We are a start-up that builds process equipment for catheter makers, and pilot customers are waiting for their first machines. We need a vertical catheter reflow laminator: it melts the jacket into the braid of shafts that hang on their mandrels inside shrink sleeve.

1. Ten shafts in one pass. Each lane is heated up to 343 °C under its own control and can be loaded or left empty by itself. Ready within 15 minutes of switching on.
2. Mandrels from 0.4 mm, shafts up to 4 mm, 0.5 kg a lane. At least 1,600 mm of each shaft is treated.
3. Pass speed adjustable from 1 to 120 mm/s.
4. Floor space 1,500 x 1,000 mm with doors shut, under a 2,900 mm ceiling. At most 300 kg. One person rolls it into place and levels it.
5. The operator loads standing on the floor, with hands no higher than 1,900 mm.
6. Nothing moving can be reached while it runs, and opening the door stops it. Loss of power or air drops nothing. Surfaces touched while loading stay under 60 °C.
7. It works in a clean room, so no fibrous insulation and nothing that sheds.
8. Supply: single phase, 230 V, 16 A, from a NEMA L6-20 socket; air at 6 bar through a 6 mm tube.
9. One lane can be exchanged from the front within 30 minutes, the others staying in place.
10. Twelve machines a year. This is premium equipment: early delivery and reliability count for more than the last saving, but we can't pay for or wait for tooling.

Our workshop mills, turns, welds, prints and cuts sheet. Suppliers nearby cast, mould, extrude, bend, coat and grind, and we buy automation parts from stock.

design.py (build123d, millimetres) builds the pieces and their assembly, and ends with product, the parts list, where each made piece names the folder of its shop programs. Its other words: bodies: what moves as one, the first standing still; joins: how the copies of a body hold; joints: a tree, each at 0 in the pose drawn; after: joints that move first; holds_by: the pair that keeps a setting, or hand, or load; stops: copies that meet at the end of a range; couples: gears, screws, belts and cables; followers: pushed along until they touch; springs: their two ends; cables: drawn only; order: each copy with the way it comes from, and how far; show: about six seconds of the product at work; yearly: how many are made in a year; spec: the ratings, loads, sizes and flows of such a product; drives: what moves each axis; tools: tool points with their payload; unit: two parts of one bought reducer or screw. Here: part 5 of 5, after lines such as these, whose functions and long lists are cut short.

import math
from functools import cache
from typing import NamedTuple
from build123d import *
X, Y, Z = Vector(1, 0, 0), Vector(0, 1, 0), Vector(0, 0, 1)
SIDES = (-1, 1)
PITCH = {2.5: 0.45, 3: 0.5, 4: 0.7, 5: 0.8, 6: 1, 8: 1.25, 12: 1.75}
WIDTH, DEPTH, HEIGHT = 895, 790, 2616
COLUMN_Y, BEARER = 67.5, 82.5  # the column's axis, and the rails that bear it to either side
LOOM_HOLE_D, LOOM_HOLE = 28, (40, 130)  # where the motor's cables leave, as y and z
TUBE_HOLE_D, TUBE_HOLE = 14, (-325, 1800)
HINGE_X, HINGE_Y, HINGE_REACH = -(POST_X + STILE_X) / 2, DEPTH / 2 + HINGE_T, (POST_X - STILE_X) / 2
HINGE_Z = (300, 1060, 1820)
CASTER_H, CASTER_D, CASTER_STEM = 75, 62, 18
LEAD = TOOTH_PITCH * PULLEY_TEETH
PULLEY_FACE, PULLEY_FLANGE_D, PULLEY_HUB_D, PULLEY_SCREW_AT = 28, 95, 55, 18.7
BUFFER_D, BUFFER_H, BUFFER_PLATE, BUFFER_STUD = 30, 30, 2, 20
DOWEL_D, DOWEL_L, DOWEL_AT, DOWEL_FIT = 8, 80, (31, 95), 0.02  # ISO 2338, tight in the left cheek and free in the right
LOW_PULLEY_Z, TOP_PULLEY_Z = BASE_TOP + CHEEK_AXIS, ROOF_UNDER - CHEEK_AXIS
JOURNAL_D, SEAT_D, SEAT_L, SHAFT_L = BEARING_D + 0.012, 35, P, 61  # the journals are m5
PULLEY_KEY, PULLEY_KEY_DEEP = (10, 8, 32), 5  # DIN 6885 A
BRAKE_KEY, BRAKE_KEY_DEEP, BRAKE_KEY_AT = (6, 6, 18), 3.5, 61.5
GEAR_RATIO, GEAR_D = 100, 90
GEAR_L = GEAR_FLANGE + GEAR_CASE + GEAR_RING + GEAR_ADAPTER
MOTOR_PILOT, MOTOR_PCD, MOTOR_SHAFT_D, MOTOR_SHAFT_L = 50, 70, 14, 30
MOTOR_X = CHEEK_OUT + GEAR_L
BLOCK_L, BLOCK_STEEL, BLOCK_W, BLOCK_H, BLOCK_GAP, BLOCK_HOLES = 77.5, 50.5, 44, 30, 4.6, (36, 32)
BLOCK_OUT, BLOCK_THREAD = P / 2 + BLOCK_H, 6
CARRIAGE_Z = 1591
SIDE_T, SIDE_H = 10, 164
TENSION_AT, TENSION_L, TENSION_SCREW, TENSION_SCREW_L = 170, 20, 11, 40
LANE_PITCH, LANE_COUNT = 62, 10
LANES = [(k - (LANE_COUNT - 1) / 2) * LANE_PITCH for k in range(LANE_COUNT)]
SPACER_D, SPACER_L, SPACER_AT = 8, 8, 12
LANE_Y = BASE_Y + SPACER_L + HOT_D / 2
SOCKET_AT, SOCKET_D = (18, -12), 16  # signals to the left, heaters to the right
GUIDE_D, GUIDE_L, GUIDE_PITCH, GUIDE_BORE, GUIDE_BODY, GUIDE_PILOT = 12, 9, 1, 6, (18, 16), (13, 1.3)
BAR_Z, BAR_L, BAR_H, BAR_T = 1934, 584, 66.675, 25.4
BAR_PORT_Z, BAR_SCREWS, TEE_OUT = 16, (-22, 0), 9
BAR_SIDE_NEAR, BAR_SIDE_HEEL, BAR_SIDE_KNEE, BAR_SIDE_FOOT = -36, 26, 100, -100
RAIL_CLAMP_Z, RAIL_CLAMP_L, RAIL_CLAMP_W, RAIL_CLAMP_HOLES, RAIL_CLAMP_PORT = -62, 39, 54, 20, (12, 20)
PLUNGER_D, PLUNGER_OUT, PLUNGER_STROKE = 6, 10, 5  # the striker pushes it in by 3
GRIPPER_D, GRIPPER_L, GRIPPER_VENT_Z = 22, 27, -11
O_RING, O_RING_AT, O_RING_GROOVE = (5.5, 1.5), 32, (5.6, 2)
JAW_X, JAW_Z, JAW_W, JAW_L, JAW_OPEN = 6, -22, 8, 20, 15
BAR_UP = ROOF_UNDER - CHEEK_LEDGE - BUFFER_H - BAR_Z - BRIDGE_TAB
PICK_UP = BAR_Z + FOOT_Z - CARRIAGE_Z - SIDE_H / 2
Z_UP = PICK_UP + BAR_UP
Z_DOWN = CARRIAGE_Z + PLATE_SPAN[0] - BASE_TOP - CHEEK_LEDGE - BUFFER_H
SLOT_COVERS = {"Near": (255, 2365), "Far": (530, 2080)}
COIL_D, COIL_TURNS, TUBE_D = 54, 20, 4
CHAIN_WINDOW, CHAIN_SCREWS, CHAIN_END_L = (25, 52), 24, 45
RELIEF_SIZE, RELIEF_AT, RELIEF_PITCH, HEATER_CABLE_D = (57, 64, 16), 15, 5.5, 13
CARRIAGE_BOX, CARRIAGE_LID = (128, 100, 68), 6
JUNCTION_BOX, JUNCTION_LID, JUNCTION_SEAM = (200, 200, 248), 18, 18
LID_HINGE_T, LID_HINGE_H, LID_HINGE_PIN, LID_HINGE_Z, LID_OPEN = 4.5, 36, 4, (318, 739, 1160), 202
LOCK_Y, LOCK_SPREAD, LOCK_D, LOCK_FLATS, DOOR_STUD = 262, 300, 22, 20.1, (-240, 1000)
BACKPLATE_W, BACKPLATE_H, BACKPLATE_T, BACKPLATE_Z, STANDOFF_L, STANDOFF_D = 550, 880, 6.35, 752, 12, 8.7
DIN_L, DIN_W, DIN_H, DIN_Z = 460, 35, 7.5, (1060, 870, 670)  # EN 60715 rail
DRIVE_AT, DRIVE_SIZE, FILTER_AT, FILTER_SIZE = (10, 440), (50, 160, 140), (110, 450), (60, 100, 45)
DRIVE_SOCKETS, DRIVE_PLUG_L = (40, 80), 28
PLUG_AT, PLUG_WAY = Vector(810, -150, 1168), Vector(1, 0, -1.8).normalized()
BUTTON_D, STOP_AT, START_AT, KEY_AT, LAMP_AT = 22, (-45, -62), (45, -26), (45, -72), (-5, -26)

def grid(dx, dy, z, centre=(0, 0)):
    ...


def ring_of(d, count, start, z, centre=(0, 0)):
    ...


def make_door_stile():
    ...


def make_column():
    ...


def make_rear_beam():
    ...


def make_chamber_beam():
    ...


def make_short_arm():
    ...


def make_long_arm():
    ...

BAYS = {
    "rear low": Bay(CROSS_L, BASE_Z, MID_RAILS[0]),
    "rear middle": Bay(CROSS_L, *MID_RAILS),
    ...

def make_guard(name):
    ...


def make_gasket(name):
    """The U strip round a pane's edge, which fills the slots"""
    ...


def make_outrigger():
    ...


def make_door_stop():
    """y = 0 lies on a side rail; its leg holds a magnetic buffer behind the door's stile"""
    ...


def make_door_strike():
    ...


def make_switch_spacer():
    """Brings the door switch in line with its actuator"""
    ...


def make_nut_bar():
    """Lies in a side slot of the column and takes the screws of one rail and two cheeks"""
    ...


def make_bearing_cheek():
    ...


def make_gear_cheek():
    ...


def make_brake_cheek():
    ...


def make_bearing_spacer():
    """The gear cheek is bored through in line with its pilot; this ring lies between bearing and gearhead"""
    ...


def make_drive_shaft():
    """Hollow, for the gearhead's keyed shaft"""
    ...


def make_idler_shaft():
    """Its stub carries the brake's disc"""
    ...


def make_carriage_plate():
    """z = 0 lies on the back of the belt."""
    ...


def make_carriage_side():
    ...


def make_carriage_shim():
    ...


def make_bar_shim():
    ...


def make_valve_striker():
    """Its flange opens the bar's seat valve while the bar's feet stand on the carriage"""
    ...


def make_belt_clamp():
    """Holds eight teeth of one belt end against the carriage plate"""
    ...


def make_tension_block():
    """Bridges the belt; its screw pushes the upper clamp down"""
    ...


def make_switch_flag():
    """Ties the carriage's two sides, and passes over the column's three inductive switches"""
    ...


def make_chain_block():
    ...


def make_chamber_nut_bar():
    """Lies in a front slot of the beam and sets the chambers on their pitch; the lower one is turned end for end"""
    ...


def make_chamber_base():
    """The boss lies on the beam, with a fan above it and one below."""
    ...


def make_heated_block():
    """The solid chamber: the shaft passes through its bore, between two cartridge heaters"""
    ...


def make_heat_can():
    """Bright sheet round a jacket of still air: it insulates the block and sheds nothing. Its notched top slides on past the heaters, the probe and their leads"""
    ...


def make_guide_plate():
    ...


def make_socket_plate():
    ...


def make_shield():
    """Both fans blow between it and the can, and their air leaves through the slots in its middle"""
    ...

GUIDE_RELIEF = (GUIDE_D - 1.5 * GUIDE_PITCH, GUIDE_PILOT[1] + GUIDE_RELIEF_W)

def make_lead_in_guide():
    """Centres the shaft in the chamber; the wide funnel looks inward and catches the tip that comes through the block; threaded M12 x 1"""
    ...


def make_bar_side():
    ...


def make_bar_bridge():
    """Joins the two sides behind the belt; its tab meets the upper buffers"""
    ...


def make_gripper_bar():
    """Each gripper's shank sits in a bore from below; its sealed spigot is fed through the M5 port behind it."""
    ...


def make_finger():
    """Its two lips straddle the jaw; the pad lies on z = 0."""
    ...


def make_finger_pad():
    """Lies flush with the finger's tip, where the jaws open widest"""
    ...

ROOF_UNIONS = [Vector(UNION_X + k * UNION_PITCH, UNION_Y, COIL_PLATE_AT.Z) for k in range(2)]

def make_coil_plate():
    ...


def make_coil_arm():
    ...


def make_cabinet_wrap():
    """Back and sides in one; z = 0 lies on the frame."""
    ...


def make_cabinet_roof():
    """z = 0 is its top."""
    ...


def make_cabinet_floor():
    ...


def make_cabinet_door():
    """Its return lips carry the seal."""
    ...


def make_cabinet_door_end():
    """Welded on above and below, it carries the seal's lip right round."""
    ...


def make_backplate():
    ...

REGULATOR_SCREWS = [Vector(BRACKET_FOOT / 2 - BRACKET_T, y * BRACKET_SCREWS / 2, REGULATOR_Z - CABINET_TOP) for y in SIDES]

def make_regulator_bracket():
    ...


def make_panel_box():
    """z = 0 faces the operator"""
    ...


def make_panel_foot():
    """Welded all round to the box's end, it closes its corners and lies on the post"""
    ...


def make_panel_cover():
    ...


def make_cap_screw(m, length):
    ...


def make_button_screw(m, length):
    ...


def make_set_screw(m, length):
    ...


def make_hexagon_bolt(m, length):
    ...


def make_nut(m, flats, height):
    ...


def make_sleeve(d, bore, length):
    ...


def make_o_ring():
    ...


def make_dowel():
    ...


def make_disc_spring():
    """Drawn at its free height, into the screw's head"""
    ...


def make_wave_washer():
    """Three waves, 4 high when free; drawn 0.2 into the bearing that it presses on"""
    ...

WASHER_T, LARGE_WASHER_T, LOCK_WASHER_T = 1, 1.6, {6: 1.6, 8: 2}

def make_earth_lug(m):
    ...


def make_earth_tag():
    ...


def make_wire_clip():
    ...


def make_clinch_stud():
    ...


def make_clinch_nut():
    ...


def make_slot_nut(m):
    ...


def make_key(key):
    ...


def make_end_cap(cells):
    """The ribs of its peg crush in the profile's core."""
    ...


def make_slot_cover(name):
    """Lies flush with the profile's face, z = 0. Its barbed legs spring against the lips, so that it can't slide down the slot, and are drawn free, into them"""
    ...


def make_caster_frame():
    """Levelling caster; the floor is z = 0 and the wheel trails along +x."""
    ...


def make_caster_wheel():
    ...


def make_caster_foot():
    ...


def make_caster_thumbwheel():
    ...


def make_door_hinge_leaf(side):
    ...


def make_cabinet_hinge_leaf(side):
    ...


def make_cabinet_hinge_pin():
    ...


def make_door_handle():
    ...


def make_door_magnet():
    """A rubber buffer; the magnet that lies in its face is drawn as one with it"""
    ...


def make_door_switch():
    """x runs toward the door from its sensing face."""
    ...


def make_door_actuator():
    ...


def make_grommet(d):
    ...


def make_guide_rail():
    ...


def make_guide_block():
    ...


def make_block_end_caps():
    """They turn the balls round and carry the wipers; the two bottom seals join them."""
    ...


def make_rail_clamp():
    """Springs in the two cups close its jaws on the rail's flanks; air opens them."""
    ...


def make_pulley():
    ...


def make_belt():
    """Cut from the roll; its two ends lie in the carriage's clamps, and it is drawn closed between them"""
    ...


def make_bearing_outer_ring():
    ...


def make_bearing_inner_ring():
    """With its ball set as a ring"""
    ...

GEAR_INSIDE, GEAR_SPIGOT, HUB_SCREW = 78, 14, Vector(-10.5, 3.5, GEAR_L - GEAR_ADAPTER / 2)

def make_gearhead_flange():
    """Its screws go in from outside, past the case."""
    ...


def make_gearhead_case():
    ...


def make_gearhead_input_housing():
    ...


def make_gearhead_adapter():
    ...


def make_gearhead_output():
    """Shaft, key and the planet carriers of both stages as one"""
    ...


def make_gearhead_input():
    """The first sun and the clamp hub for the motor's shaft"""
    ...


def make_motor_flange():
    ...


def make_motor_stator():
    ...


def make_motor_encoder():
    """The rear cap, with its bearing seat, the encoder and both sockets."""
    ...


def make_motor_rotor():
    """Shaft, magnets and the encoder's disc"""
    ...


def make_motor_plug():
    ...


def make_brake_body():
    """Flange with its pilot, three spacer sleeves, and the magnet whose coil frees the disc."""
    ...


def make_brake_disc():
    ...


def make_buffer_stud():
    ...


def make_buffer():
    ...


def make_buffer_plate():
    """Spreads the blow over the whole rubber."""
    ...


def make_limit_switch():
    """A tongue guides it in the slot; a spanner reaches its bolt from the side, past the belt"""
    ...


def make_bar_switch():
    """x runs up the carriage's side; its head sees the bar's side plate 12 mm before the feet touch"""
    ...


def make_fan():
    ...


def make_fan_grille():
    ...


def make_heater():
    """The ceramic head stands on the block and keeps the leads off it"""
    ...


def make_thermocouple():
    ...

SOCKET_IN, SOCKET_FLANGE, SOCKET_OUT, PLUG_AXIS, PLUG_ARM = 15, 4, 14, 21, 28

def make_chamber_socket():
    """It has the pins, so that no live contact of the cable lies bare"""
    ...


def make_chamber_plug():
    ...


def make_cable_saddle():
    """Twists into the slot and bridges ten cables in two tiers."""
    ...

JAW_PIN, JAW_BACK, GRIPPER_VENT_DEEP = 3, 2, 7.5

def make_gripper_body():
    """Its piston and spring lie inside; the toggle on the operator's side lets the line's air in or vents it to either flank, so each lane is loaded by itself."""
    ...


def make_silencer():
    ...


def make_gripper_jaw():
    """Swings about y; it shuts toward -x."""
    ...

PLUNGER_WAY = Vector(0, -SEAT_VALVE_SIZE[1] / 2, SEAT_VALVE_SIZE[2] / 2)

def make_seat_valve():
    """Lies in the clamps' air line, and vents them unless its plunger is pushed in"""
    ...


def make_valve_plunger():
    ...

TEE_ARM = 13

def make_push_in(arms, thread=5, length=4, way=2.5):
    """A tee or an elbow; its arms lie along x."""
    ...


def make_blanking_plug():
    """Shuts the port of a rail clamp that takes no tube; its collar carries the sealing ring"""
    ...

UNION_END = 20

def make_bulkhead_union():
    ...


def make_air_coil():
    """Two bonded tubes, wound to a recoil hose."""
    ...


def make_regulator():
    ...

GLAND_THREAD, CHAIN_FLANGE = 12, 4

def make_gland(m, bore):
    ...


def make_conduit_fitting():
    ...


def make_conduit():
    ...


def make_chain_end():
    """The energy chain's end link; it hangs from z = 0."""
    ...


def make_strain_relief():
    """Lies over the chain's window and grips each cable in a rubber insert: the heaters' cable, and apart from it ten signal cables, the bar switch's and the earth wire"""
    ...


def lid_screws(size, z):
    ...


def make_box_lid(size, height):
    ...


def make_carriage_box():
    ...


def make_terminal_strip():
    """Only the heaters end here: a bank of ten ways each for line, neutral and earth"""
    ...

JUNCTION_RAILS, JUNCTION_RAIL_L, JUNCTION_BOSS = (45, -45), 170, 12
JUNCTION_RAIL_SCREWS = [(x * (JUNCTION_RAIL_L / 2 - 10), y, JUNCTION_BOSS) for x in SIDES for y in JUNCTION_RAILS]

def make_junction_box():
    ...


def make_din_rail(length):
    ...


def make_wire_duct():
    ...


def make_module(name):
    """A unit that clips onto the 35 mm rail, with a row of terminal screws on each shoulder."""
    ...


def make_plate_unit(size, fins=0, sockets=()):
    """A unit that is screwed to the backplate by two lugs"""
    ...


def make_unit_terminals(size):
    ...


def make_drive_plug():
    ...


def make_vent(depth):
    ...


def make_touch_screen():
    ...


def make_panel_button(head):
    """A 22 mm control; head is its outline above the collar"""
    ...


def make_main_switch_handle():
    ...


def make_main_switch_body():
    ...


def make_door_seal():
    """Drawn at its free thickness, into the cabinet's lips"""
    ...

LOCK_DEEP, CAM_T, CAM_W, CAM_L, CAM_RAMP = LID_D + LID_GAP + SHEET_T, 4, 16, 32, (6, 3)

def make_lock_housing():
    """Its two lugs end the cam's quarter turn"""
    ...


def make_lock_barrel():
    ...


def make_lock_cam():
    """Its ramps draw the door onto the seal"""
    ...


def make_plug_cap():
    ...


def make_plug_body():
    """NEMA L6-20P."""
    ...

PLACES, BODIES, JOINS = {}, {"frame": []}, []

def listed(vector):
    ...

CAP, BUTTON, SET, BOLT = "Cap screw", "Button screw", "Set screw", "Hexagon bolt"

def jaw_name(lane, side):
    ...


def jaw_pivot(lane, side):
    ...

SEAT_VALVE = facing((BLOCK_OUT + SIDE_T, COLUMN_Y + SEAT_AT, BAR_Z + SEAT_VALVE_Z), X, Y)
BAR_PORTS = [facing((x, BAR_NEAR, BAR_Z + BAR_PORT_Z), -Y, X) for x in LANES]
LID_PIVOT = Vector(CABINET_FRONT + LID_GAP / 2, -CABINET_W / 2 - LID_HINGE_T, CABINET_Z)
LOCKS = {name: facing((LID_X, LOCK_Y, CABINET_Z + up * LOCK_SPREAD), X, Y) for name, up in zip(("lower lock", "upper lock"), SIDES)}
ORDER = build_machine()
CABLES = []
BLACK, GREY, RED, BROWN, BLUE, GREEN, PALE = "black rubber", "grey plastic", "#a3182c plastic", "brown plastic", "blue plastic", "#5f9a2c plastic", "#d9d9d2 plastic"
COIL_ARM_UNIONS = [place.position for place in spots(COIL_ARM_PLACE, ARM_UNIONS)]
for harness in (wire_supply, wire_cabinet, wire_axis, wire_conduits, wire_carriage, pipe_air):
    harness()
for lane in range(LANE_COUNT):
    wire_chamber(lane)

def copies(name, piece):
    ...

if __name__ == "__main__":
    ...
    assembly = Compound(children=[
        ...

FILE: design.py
        *copies("Outrigger", make_outrigger()),  # Outrigger
        *copies("Caster frame", make_caster_frame()),  # Caster frame
        *copies("Caster wheel", make_caster_wheel()),  # Caster wheel
        *copies("Caster foot", make_caster_foot()),  # Caster foot
        *copies("Caster thumbwheel", make_caster_thumbwheel()),  # Caster thumbwheel
        *copies("Rear low guard", make_guard("rear low")),  # Rear low guard
        *copies("Rear low gasket", make_gasket("rear low")),  # Rear low gasket
        *copies("Rear middle guard", make_guard("rear middle")),  # Rear middle guard
        *copies("Rear middle gasket", make_gasket("rear middle")),  # Rear middle gasket
        *copies("Rear high guard", make_guard("rear high")),  # Rear high guard
        *copies("Rear high gasket", make_gasket("rear high")),  # Rear high gasket
        *copies("Left low guard", make_guard("left low")),  # Left low guard
        *copies("Left low gasket", make_gasket("left low")),  # Left low gasket
        *copies("Left middle guard", make_guard("left middle")),  # Left middle guard
        *copies("Left middle gasket", make_gasket("left middle")),  # Left middle gasket
        *copies("Left high guard", make_guard("left high")),  # Left high guard
        *copies("Left high gasket", make_gasket("left high")),  # Left high gasket
        *copies("Right foot guard", make_guard("right foot")),  # Right foot guard
        *copies("Right foot gasket", make_gasket("right foot")),  # Right foot gasket
        *copies("Grommet 28", make_grommet(LOOM_HOLE_D)),  # Grommet 28
        *copies("Right low guard", make_guard("right low")),  # Right low guard
        *copies("Right low gasket", make_gasket("right low")),  # Right low gasket
        *copies("Right middle guard", make_guard("right middle")),  # Right middle guard
        *copies("Right middle gasket", make_gasket("right middle")),  # Right middle gasket
        *copies("Right high guard", make_guard("right high")),  # Right high guard
        *copies("Right high gasket", make_gasket("right high")),  # Right high gasket
        *copies("Grommet 14", make_grommet(TUBE_HOLE_D)),  # Grommet 14
        *copies("Lintel guard", make_guard("lintel")),  # Lintel guard
        *copies("Lintel gasket", make_gasket("lintel")),  # Lintel gasket
        *copies("Column", make_column()),  # Column
        *copies("Nut bar", make_nut_bar()),  # Nut bar
        *copies("Guide rail", make_guide_rail()),  # Guide rail
        *copies("Guide block", make_guide_block()),  # Guide block
        *copies("Block end caps", make_block_end_caps()),  # Block end caps
        *copies("Rail clamp", make_rail_clamp()),  # Rail clamp
        *copies("Limit switch", make_limit_switch()),  # Limit switch
        *copies("Near slot cover", make_slot_cover("Near")),  # Near slot cover
        *copies("Far slot cover", make_slot_cover("Far")),  # Far slot cover
        *copies("Drive shaft", make_drive_shaft()),  # Drive shaft
        *copies("Pulley key", make_key(PULLEY_KEY)),  # Pulley key
        *copies("Pulley", make_pulley()),  # Pulley
        *copies("Idler shaft", make_idler_shaft()),  # Idler shaft
        *copies("Brake key", make_key(BRAKE_KEY)),  # Brake key
        *copies("Bearing cheek", make_bearing_cheek()),  # Bearing cheek
        *copies("Dowel", make_dowel()),  # Dowel
        *copies("Wave washer", make_wave_washer()),  # Wave washer
        *copies("Bearing outer ring", make_bearing_outer_ring()),  # Bearing outer ring
        *copies("Bearing inner ring", make_bearing_inner_ring()),  # Bearing inner ring
        *copies("Buffer stud", make_buffer_stud()),  # Buffer stud
        *copies("Buffer", make_buffer()),  # Buffer
        *copies("Buffer plate", make_buffer_plate()),  # Buffer plate
        *copies("Gear cheek", make_gear_cheek()),  # Gear cheek
        *copies("Bearing spacer", make_bearing_spacer()),  # Bearing spacer
        *copies("Gearhead flange", make_gearhead_flange()),  # Gearhead flange
        *copies("Gearhead case", make_gearhead_case()),  # Gearhead case
        *copies("Gearhead input housing", make_gearhead_input_housing()),  # Gearhead input housing
        *copies("Gearhead adapter", make_gearhead_adapter()),  # Gearhead adapter
        *copies("Gearhead output", make_gearhead_output()),  # Gearhead output
        *copies("Gearhead input", make_gearhead_input()),  # Gearhead input
        *copies("Brake cheek", make_brake_cheek()),  # Brake cheek
        *copies("Motor flange", make_motor_flange()),  # Motor flange
        *copies("Motor stator", make_motor_stator()),  # Motor stator
        *copies("Motor encoder", make_motor_encoder()),  # Motor encoder
        *copies("Motor rotor", make_motor_rotor()),  # Motor rotor
        *copies("Motor plug", make_motor_plug()),  # Motor plug
        *copies("Brake body", make_brake_body()),  # Brake body
        *copies("Brake disc", make_brake_disc()),  # Brake disc
        *copies("Belt", make_belt()),  # Belt
        *copies("Belt clamp", make_belt_clamp()),  # Belt clamp
        *copies("Tension block", make_tension_block()),  # Tension block
        *copies("Carriage plate", make_carriage_plate()),  # Carriage plate
        *copies("Carriage shim", make_carriage_shim()),  # Carriage shim
        *copies("Carriage side", make_carriage_side()),  # Carriage side
        *copies("Valve striker", make_valve_striker()),  # Valve striker
        *copies("Bar switch", make_bar_switch()),  # Bar switch
        *copies("Switch flag", make_switch_flag()),  # Switch flag
        *copies("Chamber beam", make_chamber_beam()),  # Chamber beam
        *copies("Chamber nut bar", make_chamber_nut_bar()),  # Chamber nut bar
        *copies("Long arm", make_long_arm()),  # Long arm
        *copies("Short arm", make_short_arm()),  # Short arm
        *copies("Rear beam", make_rear_beam()),  # Rear beam
        *copies("Beam end cap", make_end_cap(2)),  # Beam end cap
        *copies("Chamber base", make_chamber_base()),  # Chamber base
        *copies("Ceramic spacer", make_sleeve(SPACER_D, 4.3, SPACER_L)),  # Ceramic spacer
        *copies("Heated block", make_heated_block()),  # Heated block
        *copies("Disc spring", make_disc_spring()),  # Disc spring
        *copies("Cartridge heater", make_heater()),  # Cartridge heater
        *copies("Thermocouple", make_thermocouple()),  # Thermocouple
        *copies("Earth tag", make_earth_tag()),  # Earth tag
        *copies("Guide plate", make_guide_plate()),  # Guide plate
        *copies("Socket plate", make_socket_plate()),  # Socket plate
        *copies("Heat can", make_heat_can()),  # Heat can
        *copies("Shield", make_shield()),  # Shield
        *copies("Lead-in guide", make_lead_in_guide()),  # Lead-in guide
        *copies("Signal socket", make_chamber_socket()),  # Signal socket
        *copies("Socket nut", make_nut(SOCKET_D, 19, 3)),  # Socket nut
        *copies("Heater socket", make_chamber_socket()),  # Heater socket
        *copies("Fan", make_fan()),  # Fan
        *copies("Fan grille", make_fan_grille()),  # Fan grille
        *copies("Signal plug", make_chamber_plug()),  # Signal plug
        *copies("Heater plug", make_chamber_plug()),  # Heater plug
        *copies("Cable saddle", make_cable_saddle()),  # Cable saddle
        *copies("Chain block", make_chain_block()),  # Chain block
        *copies("Chain end", make_chain_end()),  # Chain end
        *copies("Carriage box", make_carriage_box()),  # Carriage box
        *copies("Terminal strip", make_terminal_strip()),  # Terminal strip
        *copies("Strain relief", make_strain_relief()),  # Strain relief
        *copies("Carriage box lid", make_box_lid(CARRIAGE_BOX, CARRIAGE_LID)),  # Carriage box lid
        *copies("Push-in elbow", make_push_in([1])),  # Push-in elbow
        *copies("Push-in tee", make_push_in(SIDES)),  # Push-in tee
        *copies("Blanking plug", make_blanking_plug()),  # Blanking plug
        *copies("Bar bridge", make_bar_bridge()),  # Bar bridge
        *copies("Bar shim", make_bar_shim()),  # Bar shim
        *copies("Bar side", make_bar_side()),  # Bar side
        *copies("Gripper bar", make_gripper_bar()),  # Gripper bar
        *copies("Gripper body", make_gripper_body()),  # Gripper body
        *copies("Gripper jaw", make_gripper_jaw()),  # Gripper jaw
        *copies("Silencer", make_silencer()),  # Silencer
        *copies("O-ring", make_o_ring()),  # O-ring
        *copies("Finger", make_finger()),  # Finger
        *copies("Finger pad", make_finger_pad()),  # Finger pad
        *copies("Seat valve", make_seat_valve()),  # Seat valve
        *copies("Valve plunger", make_valve_plunger()),  # Valve plunger
        *copies("Coil arm", make_coil_arm()),  # Coil arm
        *copies("Bulkhead union", make_bulkhead_union()),  # Bulkhead union
        *copies("End cap", make_end_cap(1)),  # End cap
        *copies("Coil plate", make_coil_plate()),  # Coil plate
        *copies("Air coil", make_air_coil()),  # Air coil
        *copies("Panel box", make_panel_box()),  # Panel box
        *copies("Panel foot", make_panel_foot()),  # Panel foot
        *copies("Clinch nut", make_clinch_nut()),  # Clinch nut
        *copies("Touch screen", make_touch_screen()),  # Touch screen
        *copies("Emergency stop", make_panel_button([(20, 10), (20, 18), (40, 20), (40, 28), (28, 33)])),  # Emergency stop
        *copies("Start button", make_panel_button([(24, 10), (24, 12)])),  # Start button
        *copies("Key switch", make_panel_button([(22, 10), (20, 20)])),  # Key switch
        *copies("Power lamp", make_panel_button([(26, 10), (24, 15), (14, 18)])),  # Power lamp
        *copies("Panel cover", make_panel_cover()),  # Panel cover
        *copies("Cabinet wrap", make_cabinet_wrap()),  # Cabinet wrap
        *copies("Cabinet roof", make_cabinet_roof()),  # Cabinet roof
        *copies("Cabinet floor", make_cabinet_floor()),  # Cabinet floor
        *copies("Standoff", make_sleeve(STANDOFF_D, 6, STANDOFF_L)),  # Standoff
        *copies("Mains gland", make_gland(25, 14)),  # Mains gland
        *copies("Conduit fitting", make_conduit_fitting()),  # Conduit fitting
        *copies("Regulator bracket", make_regulator_bracket()),  # Regulator bracket
        *copies("Filter regulator", make_regulator()),  # Filter regulator
        *copies("Backplate", make_backplate()),  # Backplate
        *copies("DIN rail", make_din_rail(DIN_L)),  # DIN rail
        *copies("Wire duct", make_wire_duct()),  # Wire duct
        *copies("Servo drive", make_plate_unit(DRIVE_SIZE, 8, DRIVE_SOCKETS)),  # Servo drive
        *copies("Drive terminals", make_unit_terminals(DRIVE_SIZE)),  # Drive terminals
        *copies("Mains filter", make_plate_unit(FILTER_SIZE)),  # Mains filter
        *copies("Filter terminals", make_unit_terminals(FILTER_SIZE)),  # Filter terminals
        *copies("Drive plug", make_drive_plug()),  # Drive plug
        *copies("Terminal row", make_module("Terminal row")),  # Terminal row
        *copies("Signal terminals", make_module("Signal terminals")),  # Signal terminals
        *copies("Earth terminals", make_module("Earth terminals")),  # Earth terminals
        *copies("Heater fuse", make_module("Heater fuse")),  # Heater fuse
        *copies("Solid-state relay", make_module("Solid-state relay")),  # Solid-state relay
        *copies("Heater contactor", make_module("Heater contactor")),  # Heater contactor
        *copies("Main breaker", make_module("Main breaker")),  # Main breaker
        *copies("Controller", make_module("Controller")),  # Controller
        *copies("Temperature module", make_module("Temperature module")),  # Temperature module
        *copies("Overheat trip", make_module("Overheat trip")),  # Overheat trip
        *copies("Safety relay", make_module("Safety relay")),  # Safety relay
        *copies("Brake relay", make_module("Brake relay")),  # Brake relay
        *copies("Power supply", make_module("Power supply")),  # Power supply
        *copies("Control breaker", make_module("Control breaker")),  # Control breaker
        *copies("Branch fuses", make_module("Branch fuses")),  # Branch fuses
        *copies("Fan fuse", make_module("Fan fuse")),  # Fan fuse
        *copies("Filter fan", make_vent(60)),  # Filter fan
        *copies("Outlet filter", make_vent(20)),  # Outlet filter
        *copies("Main switch handle", make_main_switch_handle()),  # Main switch handle
        *copies("Main switch body", make_main_switch_body()),  # Main switch body
        *copies("Wire clip", make_wire_clip()),  # Wire clip
        *copies("Cabinet door", make_cabinet_door()),  # Cabinet door
        *copies("Cabinet door end", make_cabinet_door_end()),  # Cabinet door end
        *copies("Clinch stud", make_clinch_stud()),  # Clinch stud
        *copies("Lock housing", make_lock_housing()),  # Lock housing
        *copies("Lock barrel", make_lock_barrel()),  # Lock barrel
        *copies("Lock cam", make_lock_cam()),  # Lock cam
        *copies("Cabinet hinge leaf", make_cabinet_hinge_leaf(-1)),  # Cabinet hinge leaf
        *copies("Cabinet door hinge leaf", make_cabinet_hinge_leaf(1)),  # Cabinet door hinge leaf
        *copies("Cabinet hinge pin", make_cabinet_hinge_pin()),  # Cabinet hinge pin
        *copies("Door seal", make_door_seal()),  # Door seal
        *copies("Plug cap", make_plug_cap()),  # Plug cap
        *copies("Plug body", make_plug_body()),  # Plug body
        *copies("Junction box", make_junction_box()),  # Junction box
        *copies("Short DIN rail", make_din_rail(JUNCTION_RAIL_L)),  # Short DIN rail
        *copies("Thermocouple module", make_module("Thermocouple module")),  # Thermocouple module
        *copies("Valve pair", make_module("Valve pair")),  # Valve pair
        *copies("Dump valve", make_module("Dump valve")),  # Dump valve
        *copies("Bulkhead elbow", make_push_in([1], 10, 10, TUBE_D)),  # Bulkhead elbow
        *copies("Large washer", make_sleeve(18, 6.4, LARGE_WASHER_T)),  # Large washer
        *copies("Junction box lid", make_box_lid(JUNCTION_BOX, JUNCTION_LID)),  # Junction box lid
        *copies("Conduit", make_conduit()),  # Conduit
        *copies("Switch spacer", make_switch_spacer()),  # Switch spacer
        *copies("Door switch", make_door_switch()),  # Door switch
        *copies("Door stop", make_door_stop()),  # Door stop
        *copies("Door magnet", make_door_magnet()),  # Door magnet
        *copies("Door stile", make_door_stile()),  # Door stile
        *copies("Door guard", make_guard("door")),  # Door guard
        *copies("Door gasket", make_gasket("door")),  # Door gasket
        *copies("Door handle", make_door_handle()),  # Door handle
        *copies("Door actuator", make_door_actuator()),  # Door actuator
        *copies("Door strike", make_door_strike()),  # Door strike
        *copies("Post hinge leaf", make_door_hinge_leaf(-1)),  # Post hinge leaf
        *copies("Door hinge leaf", make_door_hinge_leaf(1)),  # Door hinge leaf
        *copies("Button screw M3x6", make_button_screw(3, 6)),  # Button screw M3x6
        *copies("Button screw M3x8", make_button_screw(3, 8)),  # Button screw M3x8
        *copies("Button screw M3x16", make_button_screw(3, 16)),  # Button screw M3x16
        *copies("Button screw M4x8", make_button_screw(4, 8)),  # Button screw M4x8
        *copies("Button screw M4x10", make_button_screw(4, 10)),  # Button screw M4x10
        *copies("Button screw M4x12", make_button_screw(4, 12)),  # Button screw M4x12
        *copies("Button screw M4x16", make_button_screw(4, 16)),  # Button screw M4x16
        *copies("Button screw M5x12", make_button_screw(5, 12)),  # Button screw M5x12
        *copies("Button screw M5x16", make_button_screw(5, 16)),  # Button screw M5x16
        *copies("Button screw M6x12", make_button_screw(6, 12)),  # Button screw M6x12
        *copies("Button screw M6x16", make_button_screw(6, 16)),  # Button screw M6x16
        *copies("Button screw M8x12", make_button_screw(8, 12)),  # Button screw M8x12
        *copies("Button screw M8x16", make_button_screw(8, 16)),  # Button screw M8x16
        *copies("Button screw M2.5x6", make_button_screw(2.5, 6)),  # Button screw M2.5x6
        *copies("Cap screw M4x12", make_cap_screw(4, 12)),  # Cap screw M4x12
        *copies("Cap screw M4x16", make_cap_screw(4, 16)),  # Cap screw M4x16
        *copies("Cap screw M4x25", make_cap_screw(4, 25)),  # Cap screw M4x25
        *copies("Cap screw M4x30", make_cap_screw(4, 30)),  # Cap screw M4x30
        *copies("Cap screw M5x10", make_cap_screw(5, 10)),  # Cap screw M5x10
        *copies("Cap screw M5x16", make_cap_screw(5, 16)),  # Cap screw M5x16
        *copies("Cap screw M5x20", make_cap_screw(5, 20)),  # Cap screw M5x20
        *copies("Cap screw M5x25", make_cap_screw(5, 25)),  # Cap screw M5x25
        *copies("Cap screw M5x30", make_cap_screw(5, 30)),  # Cap screw M5x30
        *copies("Cap screw M5x35", make_cap_screw(5, 35)),  # Cap screw M5x35
        *copies("Cap screw M5x45", make_cap_screw(5, 45)),  # Cap screw M5x45
        *copies("Cap screw M6x20", make_cap_screw(6, 20)),  # Cap screw M6x20
        *copies("Cap screw M6x30", make_cap_screw(6, 30)),  # Cap screw M6x30
        *copies("Cap screw M8x30", make_cap_screw(8, 30)),  # Cap screw M8x30
        *copies("Earth lug M6", make_earth_lug(6)),  # Earth lug M6
        *copies("Earth lug M8", make_earth_lug(8)),  # Earth lug M8
        *copies("Gland M16", make_gland(16, 9)),  # Gland M16
        *copies("Gland M25", make_gland(25, 16)),  # Gland M25
        *copies("Hexagon bolt M4x16", make_hexagon_bolt(4, 16)),  # Hexagon bolt M4x16
        *copies("Hexagon bolt M6x30", make_hexagon_bolt(6, 30)),  # Hexagon bolt M6x30
        *copies("Lock nut M16", make_nut(16, 22, 6)),  # Lock nut M16
        *copies("Lock nut M22", make_nut(22, 27, 6)),  # Lock nut M22
        *copies("Lock nut M25", make_nut(25, 32, 6)),  # Lock nut M25
        *copies("Lock nut M32", make_nut(32, 40, 6)),  # Lock nut M32
        *copies("Lock washer M6", make_sleeve(11.8, 6.1, LOCK_WASHER_T[6])),  # Lock washer M6
        *copies("Lock washer M8", make_sleeve(14.8, 8.1, LOCK_WASHER_T[8])),  # Lock washer M8
        *copies("Nut M4", make_nut(4, 7, 3.2)),  # Nut M4
        *copies("Nut M6", make_nut(6, 10, 5.2)),  # Nut M6
        *copies("Set screw M3x12", make_set_screw(3, 12)),  # Set screw M3x12
        *copies("Set screw M4x10", make_set_screw(4, 10)),  # Set screw M4x10
        *copies("Set screw M5x6", make_set_screw(5, 6)),  # Set screw M5x6
        *copies("Set screw M6x40", make_set_screw(6, TENSION_SCREW_L)),  # Set screw M6x40
        *copies("Slot nut M4", make_slot_nut(4)),  # Slot nut M4
        *copies("Slot nut M5", make_slot_nut(5)),  # Slot nut M5
        *copies("Slot nut M6", make_slot_nut(6)),  # Slot nut M6
        *copies("Slot nut M8", make_slot_nut(8)),  # Slot nut M8
        *copies("Thin nut M6", make_nut(6, 10, 3)),  # Thin nut M6
        *copies("Thin nut M10", make_nut(10, 16, 5)),  # Thin nut M10
        *copies("Thin nut M12", make_nut(12, 18, 6)),  # Thin nut M12
        *copies("Washer M5", make_sleeve(10, 5.3, WASHER_T)),  # Washer M5
    ])

ALUMINIUM, EXTRUDED, SHEET, STAINLESS = "aluminium 6061-T6", "aluminium 6063-T6", "steel DC01", "stainless steel 304"

ANODISED, BLACK_ANODISED, POWDER, BLACK_PLASTIC, ZINC = "anodised aluminium", "#1a1a1c anodised aluminium", "#c2c3c7 paint", "black plastic", "zinc steel"
BOX_GREY = "#a4b0ba plastic"


def made(material, finish, *names, **words):
    return {name: {"folder": name.lower().replace(" ", "_").replace("-", "_"), "material": material, "finish": finish, **words} for name in names}


def bought(name, material, finish, grams=None, threads=(), **words):
    return {"bought": name, "material": material, "finish": finish, **({"grams": grams} if grams else {}), **({"threads": list(threads)} if threads else {}), **words}


def threads(d, points, way, length, pitch=None, male=False):
    return [{"male": male, "d": d, "pitch": pitch or PITCH[d], "from": listed(Vector(at)), "to": listed(Vector(at) + way * length)} for at in points]


def stud(d, z0, z1, pitch=None):
    return threads(d, [(0, 0, z0)], Z, z1 - z0, pitch, True)


def bore(d, z0, z1, pitch=None):
    return threads(d, [(0, 0, z0)], Z, z1 - z0, pitch)


STANDARDS = {CAP: "ISO4762", BUTTON: "ISO7380", SET: "ISO4026", BOLT: "ISO4017"}
HOT_SCREWS = ("Cap screw M4x16", "Cap screw M4x30", "Set screw M3x12", "Button screw M3x6")  # stainless: a third of steel's heat passes along them
CONNECTOR = "quick connector for profile 45, slot 8: T-head clamp with barrel and set screw"
CASTER = "levelling caster, wheel 42, stem M12, 250 kg"
GUIDE = "profile rail 20 x 2160 with three ball blocks, 17.8 kN each"
GEARHEAD = "planetary gearbox 90, two stages, 100:1, 90 N m, for servo flange 60"
MOTOR = "AC servo motor 60, 230 V 200 W, 0.64 N m, 3000 rpm, with 17 bit encoder"
BRAKE = "permanent-magnet friction brake 94, shut without current, for holding and emergency stops, 24 V 20 W, 32 N m"
BUFFER = "rubber buffer 30 x 30, 70 Shore A, between steel plates, stud M8"
SEAT_VALVE_SOLD = "3/2 plunger valve, normally closed and venting, spring return, 4 mm tube, 8 bar"
GRIPPER = "angular gripper 22: single-acting air cylinder, 6 bar, with two spring-closed jaws and a toggle valve"
DOOR_HINGE, CABINET_HINGE = "profile hinge 45, die-cast zinc, 180 degrees", "weld-on steel barrel hinge 8 x 36 with loose pin"
CAM_LOCK, MAINS_PLUG = "quarter-turn cabinet lock 22 with cam", "locking mains plug NEMA L6-20P, 250 V 20 A"
MAIN_SWITCH = "main switch, two poles, 230 V 25 A, lockable, 22 mm hole"
CONNECTORS = {"Heater": "4 poles, 250 V 4 A", "Signal": "6 poles, four of them type K contacts, 30 V 2 A"}
SERVO_DRIVE, MAINS_FILTER = "servo drive, 230 V 200 W, 5 A peak, with built-in 40 W braking resistor, safe torque off and brake output", "mains filter, 230 V 6 A"
RATINGS = {  # name as sold, grams, colour
    "Terminal row": ("row of 20 spring terminals for DIN rail with end plates, 500 V 24 A", 150, "grey"), "Earth terminals": ("row of 7 earth terminals for DIN rail, 2.5 mm2", 70, "green"),
    "Signal terminals": ("row of 14 three-tier spring terminals for DIN rail with end plates, 24 V 10 A", 200, "blue"), "Heater fuse": ("two-pole DIN rail fuse holder with 2 A fuses, 230 V", 60, "white"),
    "Solid-state relay": ("DIN rail solid-state relay with heat sink, 230 V 10 A, input 24 V", 220, "black"), "Heater contactor": ("contactor, 230 V 18 A, coil 24 V 4 W", 400, "grey"),
    "Main breaker": ("circuit breaker, two poles, 230 V 16 A", 240, "white"), "Controller": ("programmable controller, 24 V 8 W, 16 inputs, 16 outputs, pulse output and RS-485", 450, "dark grey"),
    "Temperature module": ("four-loop temperature controller, 24 V 3 W, RS-485", 200, "dark grey"), "Overheat trip": ("ten-channel type K overtemperature cut-out with manual reset, 24 V 2 W", 190, "dark grey"),
    "Safety relay": ("two-channel safety relay with instant and delayed contacts, 24 V 3 W", 190, "yellow"), "Power supply": ("DIN rail power supply, 230 V to 24 V 10 A", 900, "blue"),
    "Thermocouple module": ("ten-channel type K input module, 24 V 2 W, RS-485", 130, "green"), "Valve pair": ("manifold of two 3/2 solenoid valves, 24 V 2 W, 4 mm tube, 8 bar", 240, "black"),
    "Control breaker": ("circuit breaker, two poles, 230 V 6 A", 240, "white"), "Fan fuse": ("DIN rail fuse holder with 2 A fuse, 24 V", 60, "white"),
    "Branch fuses": ("six-channel DIN rail fuse module, 24 V, 2 A a channel", 150, "white"), "Brake relay": ("DIN rail relay with varistor, 24 V 6 A, coil 24 V 0.5 W", 70, "grey"),
    "Dump valve": ("3/2 solenoid shut-off and exhaust valve with pressure switch, 24 V 2 W, 4 mm tube, 8 bar", 140, "black"),
}
BUTTONS = {"Emergency stop": ("emergency stop button 22 mm, two break contacts, 24 V", "red"), "Start button": ("push button 22 mm, 24 V", "green"),
           "Key switch": ("key switch 22 mm, 24 V", "black"), "Power lamp": ("pilot lamp 22 mm, 24 V 0.5 W", "white")}

PIECES = {
    **made(EXTRUDED, ANODISED, "Post", "Cross rail", "Side rail", "Door stile", "Column", "Rear beam", "Chamber beam", "Short arm", "Long arm"),
    **made("PC", "clear", *[f"{name.capitalize()} guard" for name in BAYS]),
    **made(ALUMINIUM, BLACK_ANODISED, "Outrigger", "Bearing cheek", "Gear cheek", "Brake cheek", "Carriage plate", "Carriage side", "Belt clamp", "Tension block", "Chamber base",
           "Bar bridge", "Gripper bar", "Finger", "Door stop", "Switch spacer"),
    **made(ALUMINIUM, BLACK_ANODISED, "Bar side", threads=threads(6, [(0, BAR_SIDE_FOOT, SIDE_T / 2)], Y, 16)),
    **made(ALUMINIUM, ANODISED, "Chain block"),
    **made(ALUMINIUM, "aluminium", "Bearing spacer"),
    **made("aluminium 5052-H32", "aluminium", "Backplate"),
    **made("steel C45", "blackened steel", "Drive shaft", "Idler shaft"),
    **made("mild steel S235", "oiled steel", "Nut bar", "Chamber nut bar"),
    **made("copper", "nickel", "Heated block"),
    **made(STAINLESS, "stainless steel", "Shield", "Heat can", "Guide plate", "Socket plate", "Carriage shim", "Bar shim"),
    **made("stainless steel 303", "stainless steel", "Lead-in guide", threads=stud(GUIDE_D, -GUIDE_L, -GUIDE_RELIEF[1], GUIDE_PITCH)),
    **made("rubber", "black rubber", "Finger pad"),
    **made(SHEET, "black paint", "Coil plate", "Coil arm", "Regulator bracket", "Valve striker"),
    **made(SHEET, ZINC, "Door strike"),
    **made(SHEET, POWDER, "Cabinet wrap", "Cabinet roof", "Cabinet floor", "Cabinet door", "Cabinet door end", "Panel box", "Panel foot", "Panel cover"),
    **made("galvanised steel DX51D", ZINC, "Switch flag"),

    # Screws on the carriage, the bar and the pulleys are set with thread locker; those in a heated block get anti-seize paste, and disc springs keep its fixings tight.
    **{name: {"bought": f"{standard} {name.split()[-1]}", **({"material": STAINLESS} if name in HOT_SCREWS else {})} for name in PLACES for kind, standard in STANDARDS.items() if name.startswith(kind)},
    "Cap screw M8x30": {"bought": "ISO4762 M8x30", "finish": ZINC},
    "Dowel": {"bought": f"ISO2338 {DOWEL_D}x{DOWEL_L}"},
    "Disc spring": bought("disc spring DIN 2093 A, 8 x 4.2 x 0.4, 210 N", "stainless spring steel 301", "stainless steel", flexible=True),
    "Wave washer": bought("wave spring washer for a 42 mm bearing, 41.6 x 35 x 0.5, 4 high, 75 N at 2", "spring steel", "blackened steel", flexible=True),
    "Washer M5": {"bought": "ISO7089 M5"},
    "Large washer": bought("large washer ISO7093 M6, 18 x 1.6", "steel", ZINC),
    "Clinch stud": {"bought": "STUD M6x12"},
    **{f"Nut M{m}": {"bought": f"ISO4032 M{m}"} for m in (4, 6)},
    "Thin nut M6": {"bought": "ISO4035 M6"},
    "Thin nut M10": {"bought": "ISO4035 M10x0.75"},
    "Thin nut M12": {"bought": "ISO4035 M12x1"},
    "Standoff": {"bought": f"STANDOFF M6x{STANDOFF_L}"},
    "Clinch nut": {"bought": "CLINCH M4"},
    "O-ring": {"bought": "ORING {}x{}".format(*O_RING)},
    **{f"Lock washer M{m}": bought(f"spring lock washer M{m}, DIN 127 B", "steel", ZINC) for m in LOCK_WASHER_T},
    **{f"Earth lug M{m}": bought(f"crimp ring terminal M{m}, 1.5-2.5 mm2", "copper", "nickel") for m in LOCK_WASHER_T},
    "Earth tag": bought("toothed earth lug M3, bent up, for 400 C", STAINLESS, "stainless steel"),
    **{f"Bearing {ring} ring": bought("deep groove ball bearing 6806-2RS C3, 30 x 42 x 7", "bearing steel 100Cr6", "steel") for ring in ("outer", "inner")},
    **{f"Slot nut M{m}": bought(f"slide-in T-slot nut M{m}, slot 8", "steel", ZINC, threads=bore(m, -6.4, 1.2)) for m in (4, 5, 6, 8)},
    "Socket nut": bought("brass lock nut M16x1.5", "brass", "nickel", threads=bore(SOCKET_D, 0, 3, 1.5)),
    **{f"Lock nut M{m}": bought(f"polyamide lock nut M{m}x1.5", "PA6", BLACK_PLASTIC, threads=bore(m, 0, 6, 1.5)) for m in (16, 22, 25, 32)},
    "Pulley key": bought("parallel key DIN 6885 A 10 x 8 x 32", "steel C45", "steel"),
    "Brake key": bought("parallel key DIN 6885 A 6 x 6 x 18", "steel C45", "steel"),

    "Connector barrel": bought(CONNECTOR, "steel", ZINC),
    "Connector anchor": bought(CONNECTOR, "steel", ZINC),
    "End cap": bought("profile end cap 45 x 45", "PA6", BLACK_PLASTIC),
    "Beam end cap": bought("profile end cap 45 x 90", "PA6", BLACK_PLASTIC),
    **{f"{name} slot cover": bought(f"clip-in cover strip for slot 8, cut to {high - low}", "PP", "#b9babc plastic", flexible=True) for name, (low, high) in SLOT_COVERS.items()},
    **{f"{name.capitalize()} gasket": bought(f"U glazing strip for slot 8, cut to the {name} bay", "TPE", "#b9babc rubber") for name in BAYS},
    **{f"Grommet {d}": bought(f"rubber grommet for a {d} mm hole in a 5 mm wall", "rubber", "black rubber") for d in (LOOM_HOLE_D, TUBE_HOLE_D)},
    "Caster frame": bought(CASTER, "aluminium", "black paint", threads=stud(12, CASTER_H, CASTER_H + CASTER_STEM)),
    "Caster wheel": bought(CASTER, "PA6", BLACK_PLASTIC),
    "Caster foot": bought(CASTER, "steel", "black rubber", 150),
    "Caster thumbwheel": bought(CASTER, "PA6", "#c8501e plastic"),
    "Post hinge leaf": bought(DOOR_HINGE, "zinc", "black paint"),
    "Door hinge leaf": bought(DOOR_HINGE, "zinc", "black paint"),
    "Door handle": bought("bridge handle 120, polyamide", "PA6", BLACK_PLASTIC),
    "Door switch": bought("coded non-contact safety door switch, 24 V, two channels, 10 mm assured range", "PA6", BLACK_PLASTIC, 220),
    "Door actuator": bought("coded actuator for a safety door switch", "PA6", "#5a1420 plastic"),
    "Door magnet": bought("magnetic door stop: rubber buffer 25 x 20 with a 30 N magnet, stud M6", "rubber", "black rubber", 30, stud(6, -10, 0)),

    "Guide rail": bought(GUIDE, "bearing steel 100Cr6", "#4a4642 steel"),
    "Guide block": bought(GUIDE, "bearing steel 100Cr6", "steel", threads=threads(5, grid(*BLOCK_HOLES, BLOCK_H), -Z, BLOCK_THREAD)),
    "Block end caps": bought(GUIDE, "PA6", "#1f6e4a plastic"),
    "Rail clamp": bought("spring-closed, air-opened clamp for profile rail 20, 600 N", "steel", "nickel",
                         threads=threads(5, grid(RAIL_CLAMP_HOLES, RAIL_CLAMP_HOLES, BLOCK_H), -Z, BLOCK_THREAD)
                         + [t for y in SIDES for t in threads(5, [(RAIL_CLAMP_PORT[0], y * RAIL_CLAMP_W / 2, RAIL_CLAMP_PORT[1])], -Y * y, 5)]),
    "Pulley": bought("flanged timing pulley T10, 28 teeth, for belt 25, bore 35 with keyway", "aluminium", "aluminium", threads=threads(4, [(0, SEAT_D / 2, PULLEY_SCREW_AT)], Y, (PULLEY_HUB_D - SEAT_D) / 2)),
    "Belt": bought("timing belt 25 T10, polyurethane with steel cords, 5.1 m", "TPE", "#d4d5da plastic", 610, flexible=True),
    "Buffer stud": bought(BUFFER, "steel", ZINC, threads=stud(8, -BUFFER_STUD, 0)),
    "Buffer": bought(BUFFER, "rubber", "black rubber"),
    "Buffer plate": bought(BUFFER, "steel", "blackened steel"),
    "Bar switch": bought("inductive proximity switch for all metals, flat, 24 V 0.3 W", "PA6", BLACK_PLASTIC, 25),
    "Limit switch": bought("inductive proximity switch, flat, 24 V 0.3 W", "PA6", BLACK_PLASTIC, 20),
    "Gearhead flange": bought(GEARHEAD, "aluminium", BLACK_ANODISED),
    "Gearhead case": bought(GEARHEAD, "steel", "steel"),
    "Gearhead input housing": bought(GEARHEAD, "aluminium", "#c8961e anodised aluminium"),
    "Gearhead adapter": bought(GEARHEAD, "aluminium", BLACK_ANODISED, threads=threads(5, ring_of(MOTOR_PCD, 4, 45, GEAR_L), -Z, 10)),
    "Gearhead output": bought(GEARHEAD, "steel", "steel", 1700),
    "Gearhead input": bought(GEARHEAD, "steel", "steel", threads=threads(4, [HUB_SCREW - Y * 4], -Y, 9)),
    "Motor flange": bought(MOTOR, "aluminium", "aluminium"),
    "Motor stator": bought(MOTOR, "steel", "black paint", 600),
    "Motor encoder": bought(MOTOR, "PA6", BLACK_PLASTIC, 110),
    "Motor rotor": bought(MOTOR, "steel", "steel", 300),
    "Motor plug": bought("keyed angled plug for a servo motor", "PA6", "#8d8f92 plastic"),
    "Brake body": bought(BRAKE, "steel", ZINC, 1450),
    "Brake disc": bought(BRAKE, "steel", "steel", 180),

    "Ceramic spacer": bought("steatite spacer 8 x 4.3 x 8", "ceramic", "white ceramic", 1),
    "Cartridge heater": bought("swaged heating cartridge 6.5 x 60 with ceramic head and mica-glass leads for 450 C, 230 V 125 W", STAINLESS, "stainless steel", 14),
    "Thermocouple": bought("type K thermocouple 3 x 35 with M6 fitting, two junctions, glass-braided lead", STAINLESS, "stainless steel", threads=stud(6, -6, 0)),
    "Fan": bought("fan 50 x 10, 24 V 1 W", "PBT-GF30", BLACK_PLASTIC, 23),
    "Fan grille": bought("finger guard for a 50 mm fan", "steel", "black paint"),
    **{f"{kind} socket": bought(f"M12 panel socket, front mount, {rating}", "brass", "nickel", 20, stud(SOCKET_D, -SOCKET_IN, 0, 1.5) + stud(12, SOCKET_FLANGE, SOCKET_OUT, 1)) for kind, rating in CONNECTORS.items()},
    **{f"{kind} plug": bought(f"M12 angled plug, keyed, {rating}", "PA6", BLACK_PLASTIC, 10, bore(12, SOCKET_FLANGE + 1, SOCKET_OUT, 1)) for kind, rating in CONNECTORS.items()},
    "Cable saddle": bought("twist-in cable clip for slot 8", "PA6", "white plastic"),
    "Wire clip": bought("self-adhesive cable clip 19 x 19 for a 3.5 mm wire", "PA6", "white plastic"),
    "Chain end": bought("end link of energy chain 34 x 68, bend radius 75", "PA6", BLACK_PLASTIC),
    "Carriage box": bought("die-cast terminal box 128 x 100 x 74 with lid, drilled to order", "aluminium", "#9a9da2 paint", threads=threads(4, lid_screws(CARRIAGE_BOX, CARRIAGE_BOX[2]), -Z, 11)),
    "Carriage box lid": bought("lid of die-cast terminal box 128 x 100", "aluminium", "#9a9da2 paint"),
    "Terminal strip": bought("terminal block of three partitioned banks, ten ways each, the third bridged for earth, 250 V 10 A", "PA6", "grey plastic", 130),
    "Strain relief": bought("split cable entry frame 57 x 64 with clamping inserts and M5 bushes", "PA6", BLACK_PLASTIC, threads=threads(5, [(x * CHAIN_SCREWS, 0, 0) for x in SIDES], Z, RELIEF_SIZE[2])),

    "Gripper body": bought(GRIPPER, "aluminium", "aluminium", 45, [t for x in SIDES for t in threads(5, [(x * GRIPPER_D / 2, 0, GRIPPER_VENT_Z)], -X * x, GRIPPER_VENT_DEEP)]),
    "Silencer": bought("exhaust silencer M5", "brass", "nickel", threads=stud(5, -4, 0)),
    "Seat valve": bought(SEAT_VALVE_SOLD, "aluminium", BLACK_ANODISED),
    "Valve plunger": bought(SEAT_VALVE_SOLD, STAINLESS, "stainless steel"),
    "Gripper jaw": bought(GRIPPER, "steel", "blackened steel"),
    "Push-in tee": bought("push-in tee M5 for 4 mm tube", "brass", "brass", threads=stud(5, -4, 0)),
    "Push-in elbow": bought("push-in elbow M5 for 4 mm tube", "brass", "brass", threads=stud(5, -4, 0)),
    "Blanking plug": bought("blanking screw M5 with sealing ring for an air port, hexagon socket 2.5, 10 bar", "brass", "nickel", threads=stud(5, -4, 0)),
    "Bulkhead elbow": bought("push-in bulkhead elbow M10x0.75 for 4 mm tube", "brass", "nickel", threads=stud(10, -10, 0, 0.75)),
    "Bulkhead union": bought("push-in bulkhead union M10x0.75 for 4 mm tube", "brass", "#3b3b3d plastic", threads=stud(10, -14, 0, 0.75)),
    "Air coil": bought(f"twin polyurethane recoil hose 4 mm, {COIL_TURNS} turns", "TPE", RED, flexible=True),
    "Filter regulator": bought("air filter regulator with gauge, 6 mm tube in, 4 mm out, 8 bar", "aluminium", "#2a2a2c plastic", 260, threads(4, [(-20, at.Y, 0) for at in REGULATOR_SCREWS], X, 10)),

    "Junction box": bought("polycarbonate junction box 200 x 200 x 266 with lid, drilled to order", "PC", BOX_GREY,
                           threads=threads(4, lid_screws(JUNCTION_BOX, JUNCTION_BOX[2]), -Z, 11) + threads(4, JUNCTION_RAIL_SCREWS, -Z, JUNCTION_BOSS - 2)),
    "Junction box lid": bought("lid of polycarbonate junction box 200 x 200", "PC", BOX_GREY),
    "Conduit": bought("corrugated polyamide conduit 28, 0.4 m", "PA6", BLACK_PLASTIC, 50, flexible=True),
    "Conduit fitting": bought("straight fitting M32x1.5 with clip for conduit 28", "PA6", BLACK_PLASTIC, threads=stud(32, -GLAND_THREAD, 0, 1.5)),
    "Mains gland": bought("cable gland M25x1.5 for a 14 mm cord", "PA6", "#d6d6d2 plastic", threads=stud(25, -GLAND_THREAD, 0, 1.5)),
    **{f"Gland M{m}": bought(f"cable gland M{m}x1.5, long thread", "PA6", BLACK_PLASTIC, threads=stud(m, -GLAND_THREAD, 0, 1.5)) for m in (16, 25)},
    "Plug cap": bought(MAINS_PLUG, "PA6", "white plastic"),
    "Plug body": bought(MAINS_PLUG, "PA6", BLACK_PLASTIC),
    "Cabinet hinge leaf": bought(CABINET_HINGE + ", outer leaf", "steel", POWDER),
    "Cabinet door hinge leaf": bought(CABINET_HINGE + ", inner leaf", "steel", POWDER),
    "Cabinet hinge pin": bought(f"grooved hinge pin {LID_HINGE_PIN} x {LID_HINGE_H} with head", "steel", ZINC),
    "Door seal": bought("self-adhesive door seal 6 x 5.5, soft foam, 8 kPa at a quarter", "foam", "black foam"),
    "Lock housing": bought(CAM_LOCK, "zinc", "black paint", threads=stud(LOCK_D, 0.1 - LOCK_DEEP, 0, 1.5)),
    "Lock barrel": bought(CAM_LOCK, "zinc", "chrome", threads=bore(4, 0.2 - LOCK_DEEP - CAM_T, 7 - LOCK_DEEP)),
    "Lock cam": bought("cam 32 for a quarter-turn lock", "steel", ZINC),
    "Filter fan": bought("filter fan 125 x 125, 24 V 6 W", "ABS", "#c2c3c7 plastic", 450),
    "Outlet filter": bought("outlet filter 125 x 125", "ABS", "#c2c3c7 plastic"),
    "Main switch handle": bought(MAIN_SWITCH + ", handle", "PA6", "red plastic", threads=stud(BUTTON_D, -12, 0, 1.5)),
    "Main switch body": bought(MAIN_SWITCH, "PA6", "grey plastic", 160, bore(BUTTON_D, 0, 12, 1.5)),
    "DIN rail": bought(f"mounting rail EN 60715 35 x 7.5 x {DIN_L}", "steel", ZINC),
    "Short DIN rail": bought(f"mounting rail EN 60715 35 x 7.5 x {JUNCTION_RAIL_L}", "steel", ZINC),
    "Wire duct": bought(f"slotted wire duct 40 x 45 x {DIN_L}", "PVC", "grey plastic"),
    "Servo drive": bought(SERVO_DRIVE, "aluminium", "#303236 plastic", 1000),
    "Drive terminals": bought(SERVO_DRIVE, "PA6", "green plastic", 100),
    "Drive plug": bought("keyed straight plug for a servo drive", "PA6", BLACK_PLASTIC),
    "Mains filter": bought(MAINS_FILTER, "steel", ZINC, 370),
    "Filter terminals": bought(MAINS_FILTER, "PA6", "grey plastic", 30),
    **{name: bought(sold, "PC", f"{colour} plastic", grams) for name, (sold, grams, colour) in RATINGS.items()},
    "Touch screen": bought("colour touch panel 5.7 inch, 24 V 7 W", "PC", BLACK_PLASTIC, 500),
    **{name: bought(sold, "PA6", f"{colour} plastic", 45, stud(BUTTON_D, -14, 0, 1.5)) for name, (sold, colour) in BUTTONS.items()},
}

JAWS = [(lane, side) for lane in range(LANE_COUNT) for side in SIDES]
BAR_DOWN = Z_DOWN + PICK_UP


def hinge(name, on, moves, at, axis, **words):
    return {"name": name, "type": "hinge", "on": on, "moves": moves, "at": listed(Vector(at)), "axis": listed(axis), **words}


def jaws_at(angle):
    return {jaw_name(*jaw): angle for jaw in JAWS}


product = {
    "name": "Vertical catheter reflow laminator, ten solid chambers",
    "yearly": 12,
    "pieces": PIECES,
    "bodies": BODIES,
    "joins": JOINS,
    "joints": [
        {"name": "z", "type": "slide", "on": "frame", "moves": "carriage", "at": [0, COLUMN_Y, CARRIAGE_Z], "axis": [0, 0, 1], "range": [-Z_DOWN, Z_UP], "after": {"bar": BAR_UP}},
        {"name": "bar", "type": "slide", "on": "frame", "moves": "bar", "at": [0, COLUMN_Y, BAR_Z], "axis": [0, 0, 1], "range": [-BAR_DOWN, BAR_UP], "after": {"z": -Z_DOWN},
         "holds_by": ["Rail clamp-1", "Guide rail-1"]},  # no motor: while air opens the clamps, the carriage carries it on its two feet
        {"name": "seat valve", "type": "slide", "on": "bar", "moves": "seat valve", "at": listed((SEAT_VALVE * Pos(PLUNGER_WAY)).position), "axis": [0, 0, 1], "range": [0, PLUNGER_STROKE]},
        hinge("drive pulley", "frame", "drive pulley", (0, COLUMN_Y, LOW_PULLEY_Z), X),
        hinge("idler pulley", "frame", "idler pulley", (0, COLUMN_Y, TOP_PULLEY_Z), X),
        hinge("motor", "frame", "motor", (MOTOR_X, COLUMN_Y, LOW_PULLEY_Z), X),
        *[hinge(jaw_name(*jaw), "bar", jaw_name(*jaw), jaw_pivot(*jaw), -Y * jaw[1], range=[0, JAW_OPEN]) for jaw in JAWS],
        hinge("door", "frame", "door", (HINGE_X, HINGE_Y, HINGE_Z[1]), Z, range=[0, 180]),  # the magnets of its two stops keep it shut
        hinge("cabinet door", "frame", "cabinet door", LID_PIVOT, -Z, range=[0, LID_OPEN], after=dict.fromkeys(LOCKS, 90)),
        hinge("plug", "cabinet door", "plug", PLUG_AT, Y, slack=True),  # it only hangs on its cord, which lies over the door's edge
        *[hinge(name, "cabinet door", name, lock.position, -X, range=[0, 90], holds_by=[f"Lock barrel-{k + 1}", f"Lock housing-{k + 1}"]) for k, (name, lock) in enumerate(LOCKS.items())],
    ],
    "stops": [
        {"joint": "z", "at": -Z_DOWN, "between": ["Carriage plate-1", "Buffer plate-1"]},
        {"joint": "z", "at": Z_UP, "between": ["Carriage side-1", "Hexagon bolt M6x30-1"]},
        {"joint": "bar", "at": -BAR_DOWN, "between": ["Hexagon bolt M6x30-1", "Carriage side-1"]},
        {"joint": "bar", "at": BAR_UP, "between": ["Bar bridge-1", "Buffer plate-3"]},
        {"joint": "door", "at": 0, "between": ["Door strike-1", "Door magnet-1"]},
    ],
    "followers": [{"joint": "seat valve", "between": ["Valve plunger-1", "Valve striker-1"], "toward": -1}],
    "couples": [
        # The belt is open, and the carriage is clamped to its two ends; the ratios are degrees of a pulley for each mm.
        {"follows": "drive pulley", "drive": "z", "ratio": -360 / LEAD, "between": ["Pulley-1", "Belt clamp-1"], "belt": "Belt-1"},
        {"follows": "idler pulley", "drive": "z", "ratio": -360 / LEAD, "between": ["Pulley-2", "Belt clamp-2"], "belt": "Belt-1"},
        {"follows": "motor", "drive": "drive pulley", "ratio": GEAR_RATIO, "between": ["Gearhead input-1", "Gearhead output-1"], "unit": True},
    ],
    "drives": [
        {"joint": "z", "by": ["Motor stator-1", "Motor rotor-1"], "rated": 1100, "peak": 2000, "speed": 120, "brake": True},
        # One piston works both jaws of a gripper; each jaw is listed with its half
        *[{"joint": jaw_name(*jaw), "by": [f"Gripper body-{jaw[0] + 1}", f"Gripper jaw-{k + 1}"], "rated": 0.32, "peak": 0.4, "speed": 60} for k, jaw in enumerate(JAWS)],
    ],
    "tools": [{"on": "Chamber beam-1", "at": [0, LANE_Y, CARRIAGE_Z], "payload_kg": 12}],  # the gripper bar and its ten shafts, when the carriage lifts them
    # The air coil is a recoil hose, which stretches like a weak spring
    "springs": [{"copy": "Air coil-1", "from": ["frame", listed(ROOF_UNIONS[0] + Vector(3, 0, -UNION_END))], "to": ["bar", listed(COIL_ARM_UNIONS[0] + Vector(3, 0, UNION_END))]}],
    # Supply rails
    #   230 V, 16 A: plug, cord, main switch, breaker. Behind the contactor, ten two-pole 2 A fuses and solid-state relays feed the heaters (10 x 250 W, 10.9 A).
    #   230 V, 6 A: control breaker; mains filter and servo drive (5 A peak); power supply.
    #   24 V, 10 A: power supply; no lead leaves it without a 2 A fuse. Six branches: controller and temperature modules (0.8 A), safety relays with door switch and contactor (0.5 A),
    #     brake (0.9 A), valves (0.3 A), proximity switches (0.1 A), panel and junction box (0.5 A); 21 fans behind their own fuse (1.1 A).
    #   Earth: cord, cabinet stud, earth terminals; from there frame, backplate, cabinet door, filter, drive, supply, panel, and by its own wire in the chain the carriage box;
    #     by each heater cable the block's tag and, through the socket's shell, its plates and shield.
    #   Heater lines, earth and 24 V have a row of terminals each. Only 24 V and air end in the junction box, and only the heaters in the carriage box.
    # Safety
    #   Stop relay: opened by the emergency stop (in the panel's 16 mm cable, with screen, start, key and lamp) or the overheat trip. It opens the heater contactor, the dump valve's circuit and the door relay.
    #   Door relay: opened by the door switch (lead down the right wall) or the stop relay. At once it orders the drive's quick stop and cuts the clamp valve; 0.3 s later it takes the torque off and drops the brake.
    #   Brake: the door relay's delayed contact and the brake relay in series, red lead down the column's covered near slot and black back to 0 V. The drive's brake output works that relay, so the brake is open only while the motor holds.
    #   Rail clamps: dump valve, clamp valve and, on the bar, the seat valve in series. Without the carriage under the bar's feet they get no air, whatever the controller does.
    # Loads and signals
    #   Motor: servo drive, 8 mm cable over the base. Encoder: the drive's feedback input, 6 mm cable beside it.
    #     The carriage has no counterweight: what it gives back on its way down goes into the drive's braking resistor.
    #   Home and two limit switches: controller inputs, through a saddle at the foot of the column's far face, the upper one's lead down the covered slot. Bar switch: a controller input, through the chain; the carriage creeps from there,
    #     and lifts only while the clamp valve is on and the dump valve's switch reads pressure.
    #   Heaters: terminal row, a 20-core cable uncut through the first conduit and the chain, carriage box, and a pale plugged cable to each chamber.
    #   Fans and thermocouples: a black plugged cable from each chamber, uncut to the junction box, with a pair for the fans and two pairs of type K extension wire.
    #     One junction ends on the input module (RS-485 to its temperature module, third conduit), the other on the overheat trip.
    #   Valves: second conduit. The dump valve feeds the pair: one is the clamp valve; the other, a controller output, feeds the grippers' toggles for loading and is vented during a pass.
    "cables": CABLES,
    "order": ORDER,
    "show": [
        {"move": jaws_at(JAW_OPEN), "seconds": 0.4},
        {"move": jaws_at(0), "seconds": 0.4},
        {"move": {"z": PICK_UP}, "seconds": 0.5},
        {"move": {"z": Z_UP, "bar": BAR_UP}, "seconds": 1.2},
        {"move": {"z": -Z_DOWN}, "seconds": 3, "steady": True},
        {"move": jaws_at(JAW_OPEN), "seconds": 0.5},
    ],
    "spec": {
        "grams": 240000,
        "size": [None, None, HEIGHT], "volts": 230, "watts": 2900,
        "hot": {f"{piece}-{k + 1}": celsius for piece, celsius in (("Heated block", 343), ("Cartridge heater", 400)) for k in range(len(PLACES[piece]))},
        "flows": [{"of": "air", "bar": 6, "in": listed((BAR_PORTS[-1] * Pos(2 - TEE_ARM, 0, TEE_OUT)).position), "out": [LANES[-1], LANE_Y, BAR_Z - BAR_H / 2 + 2], "bore": 2}],
    },
}
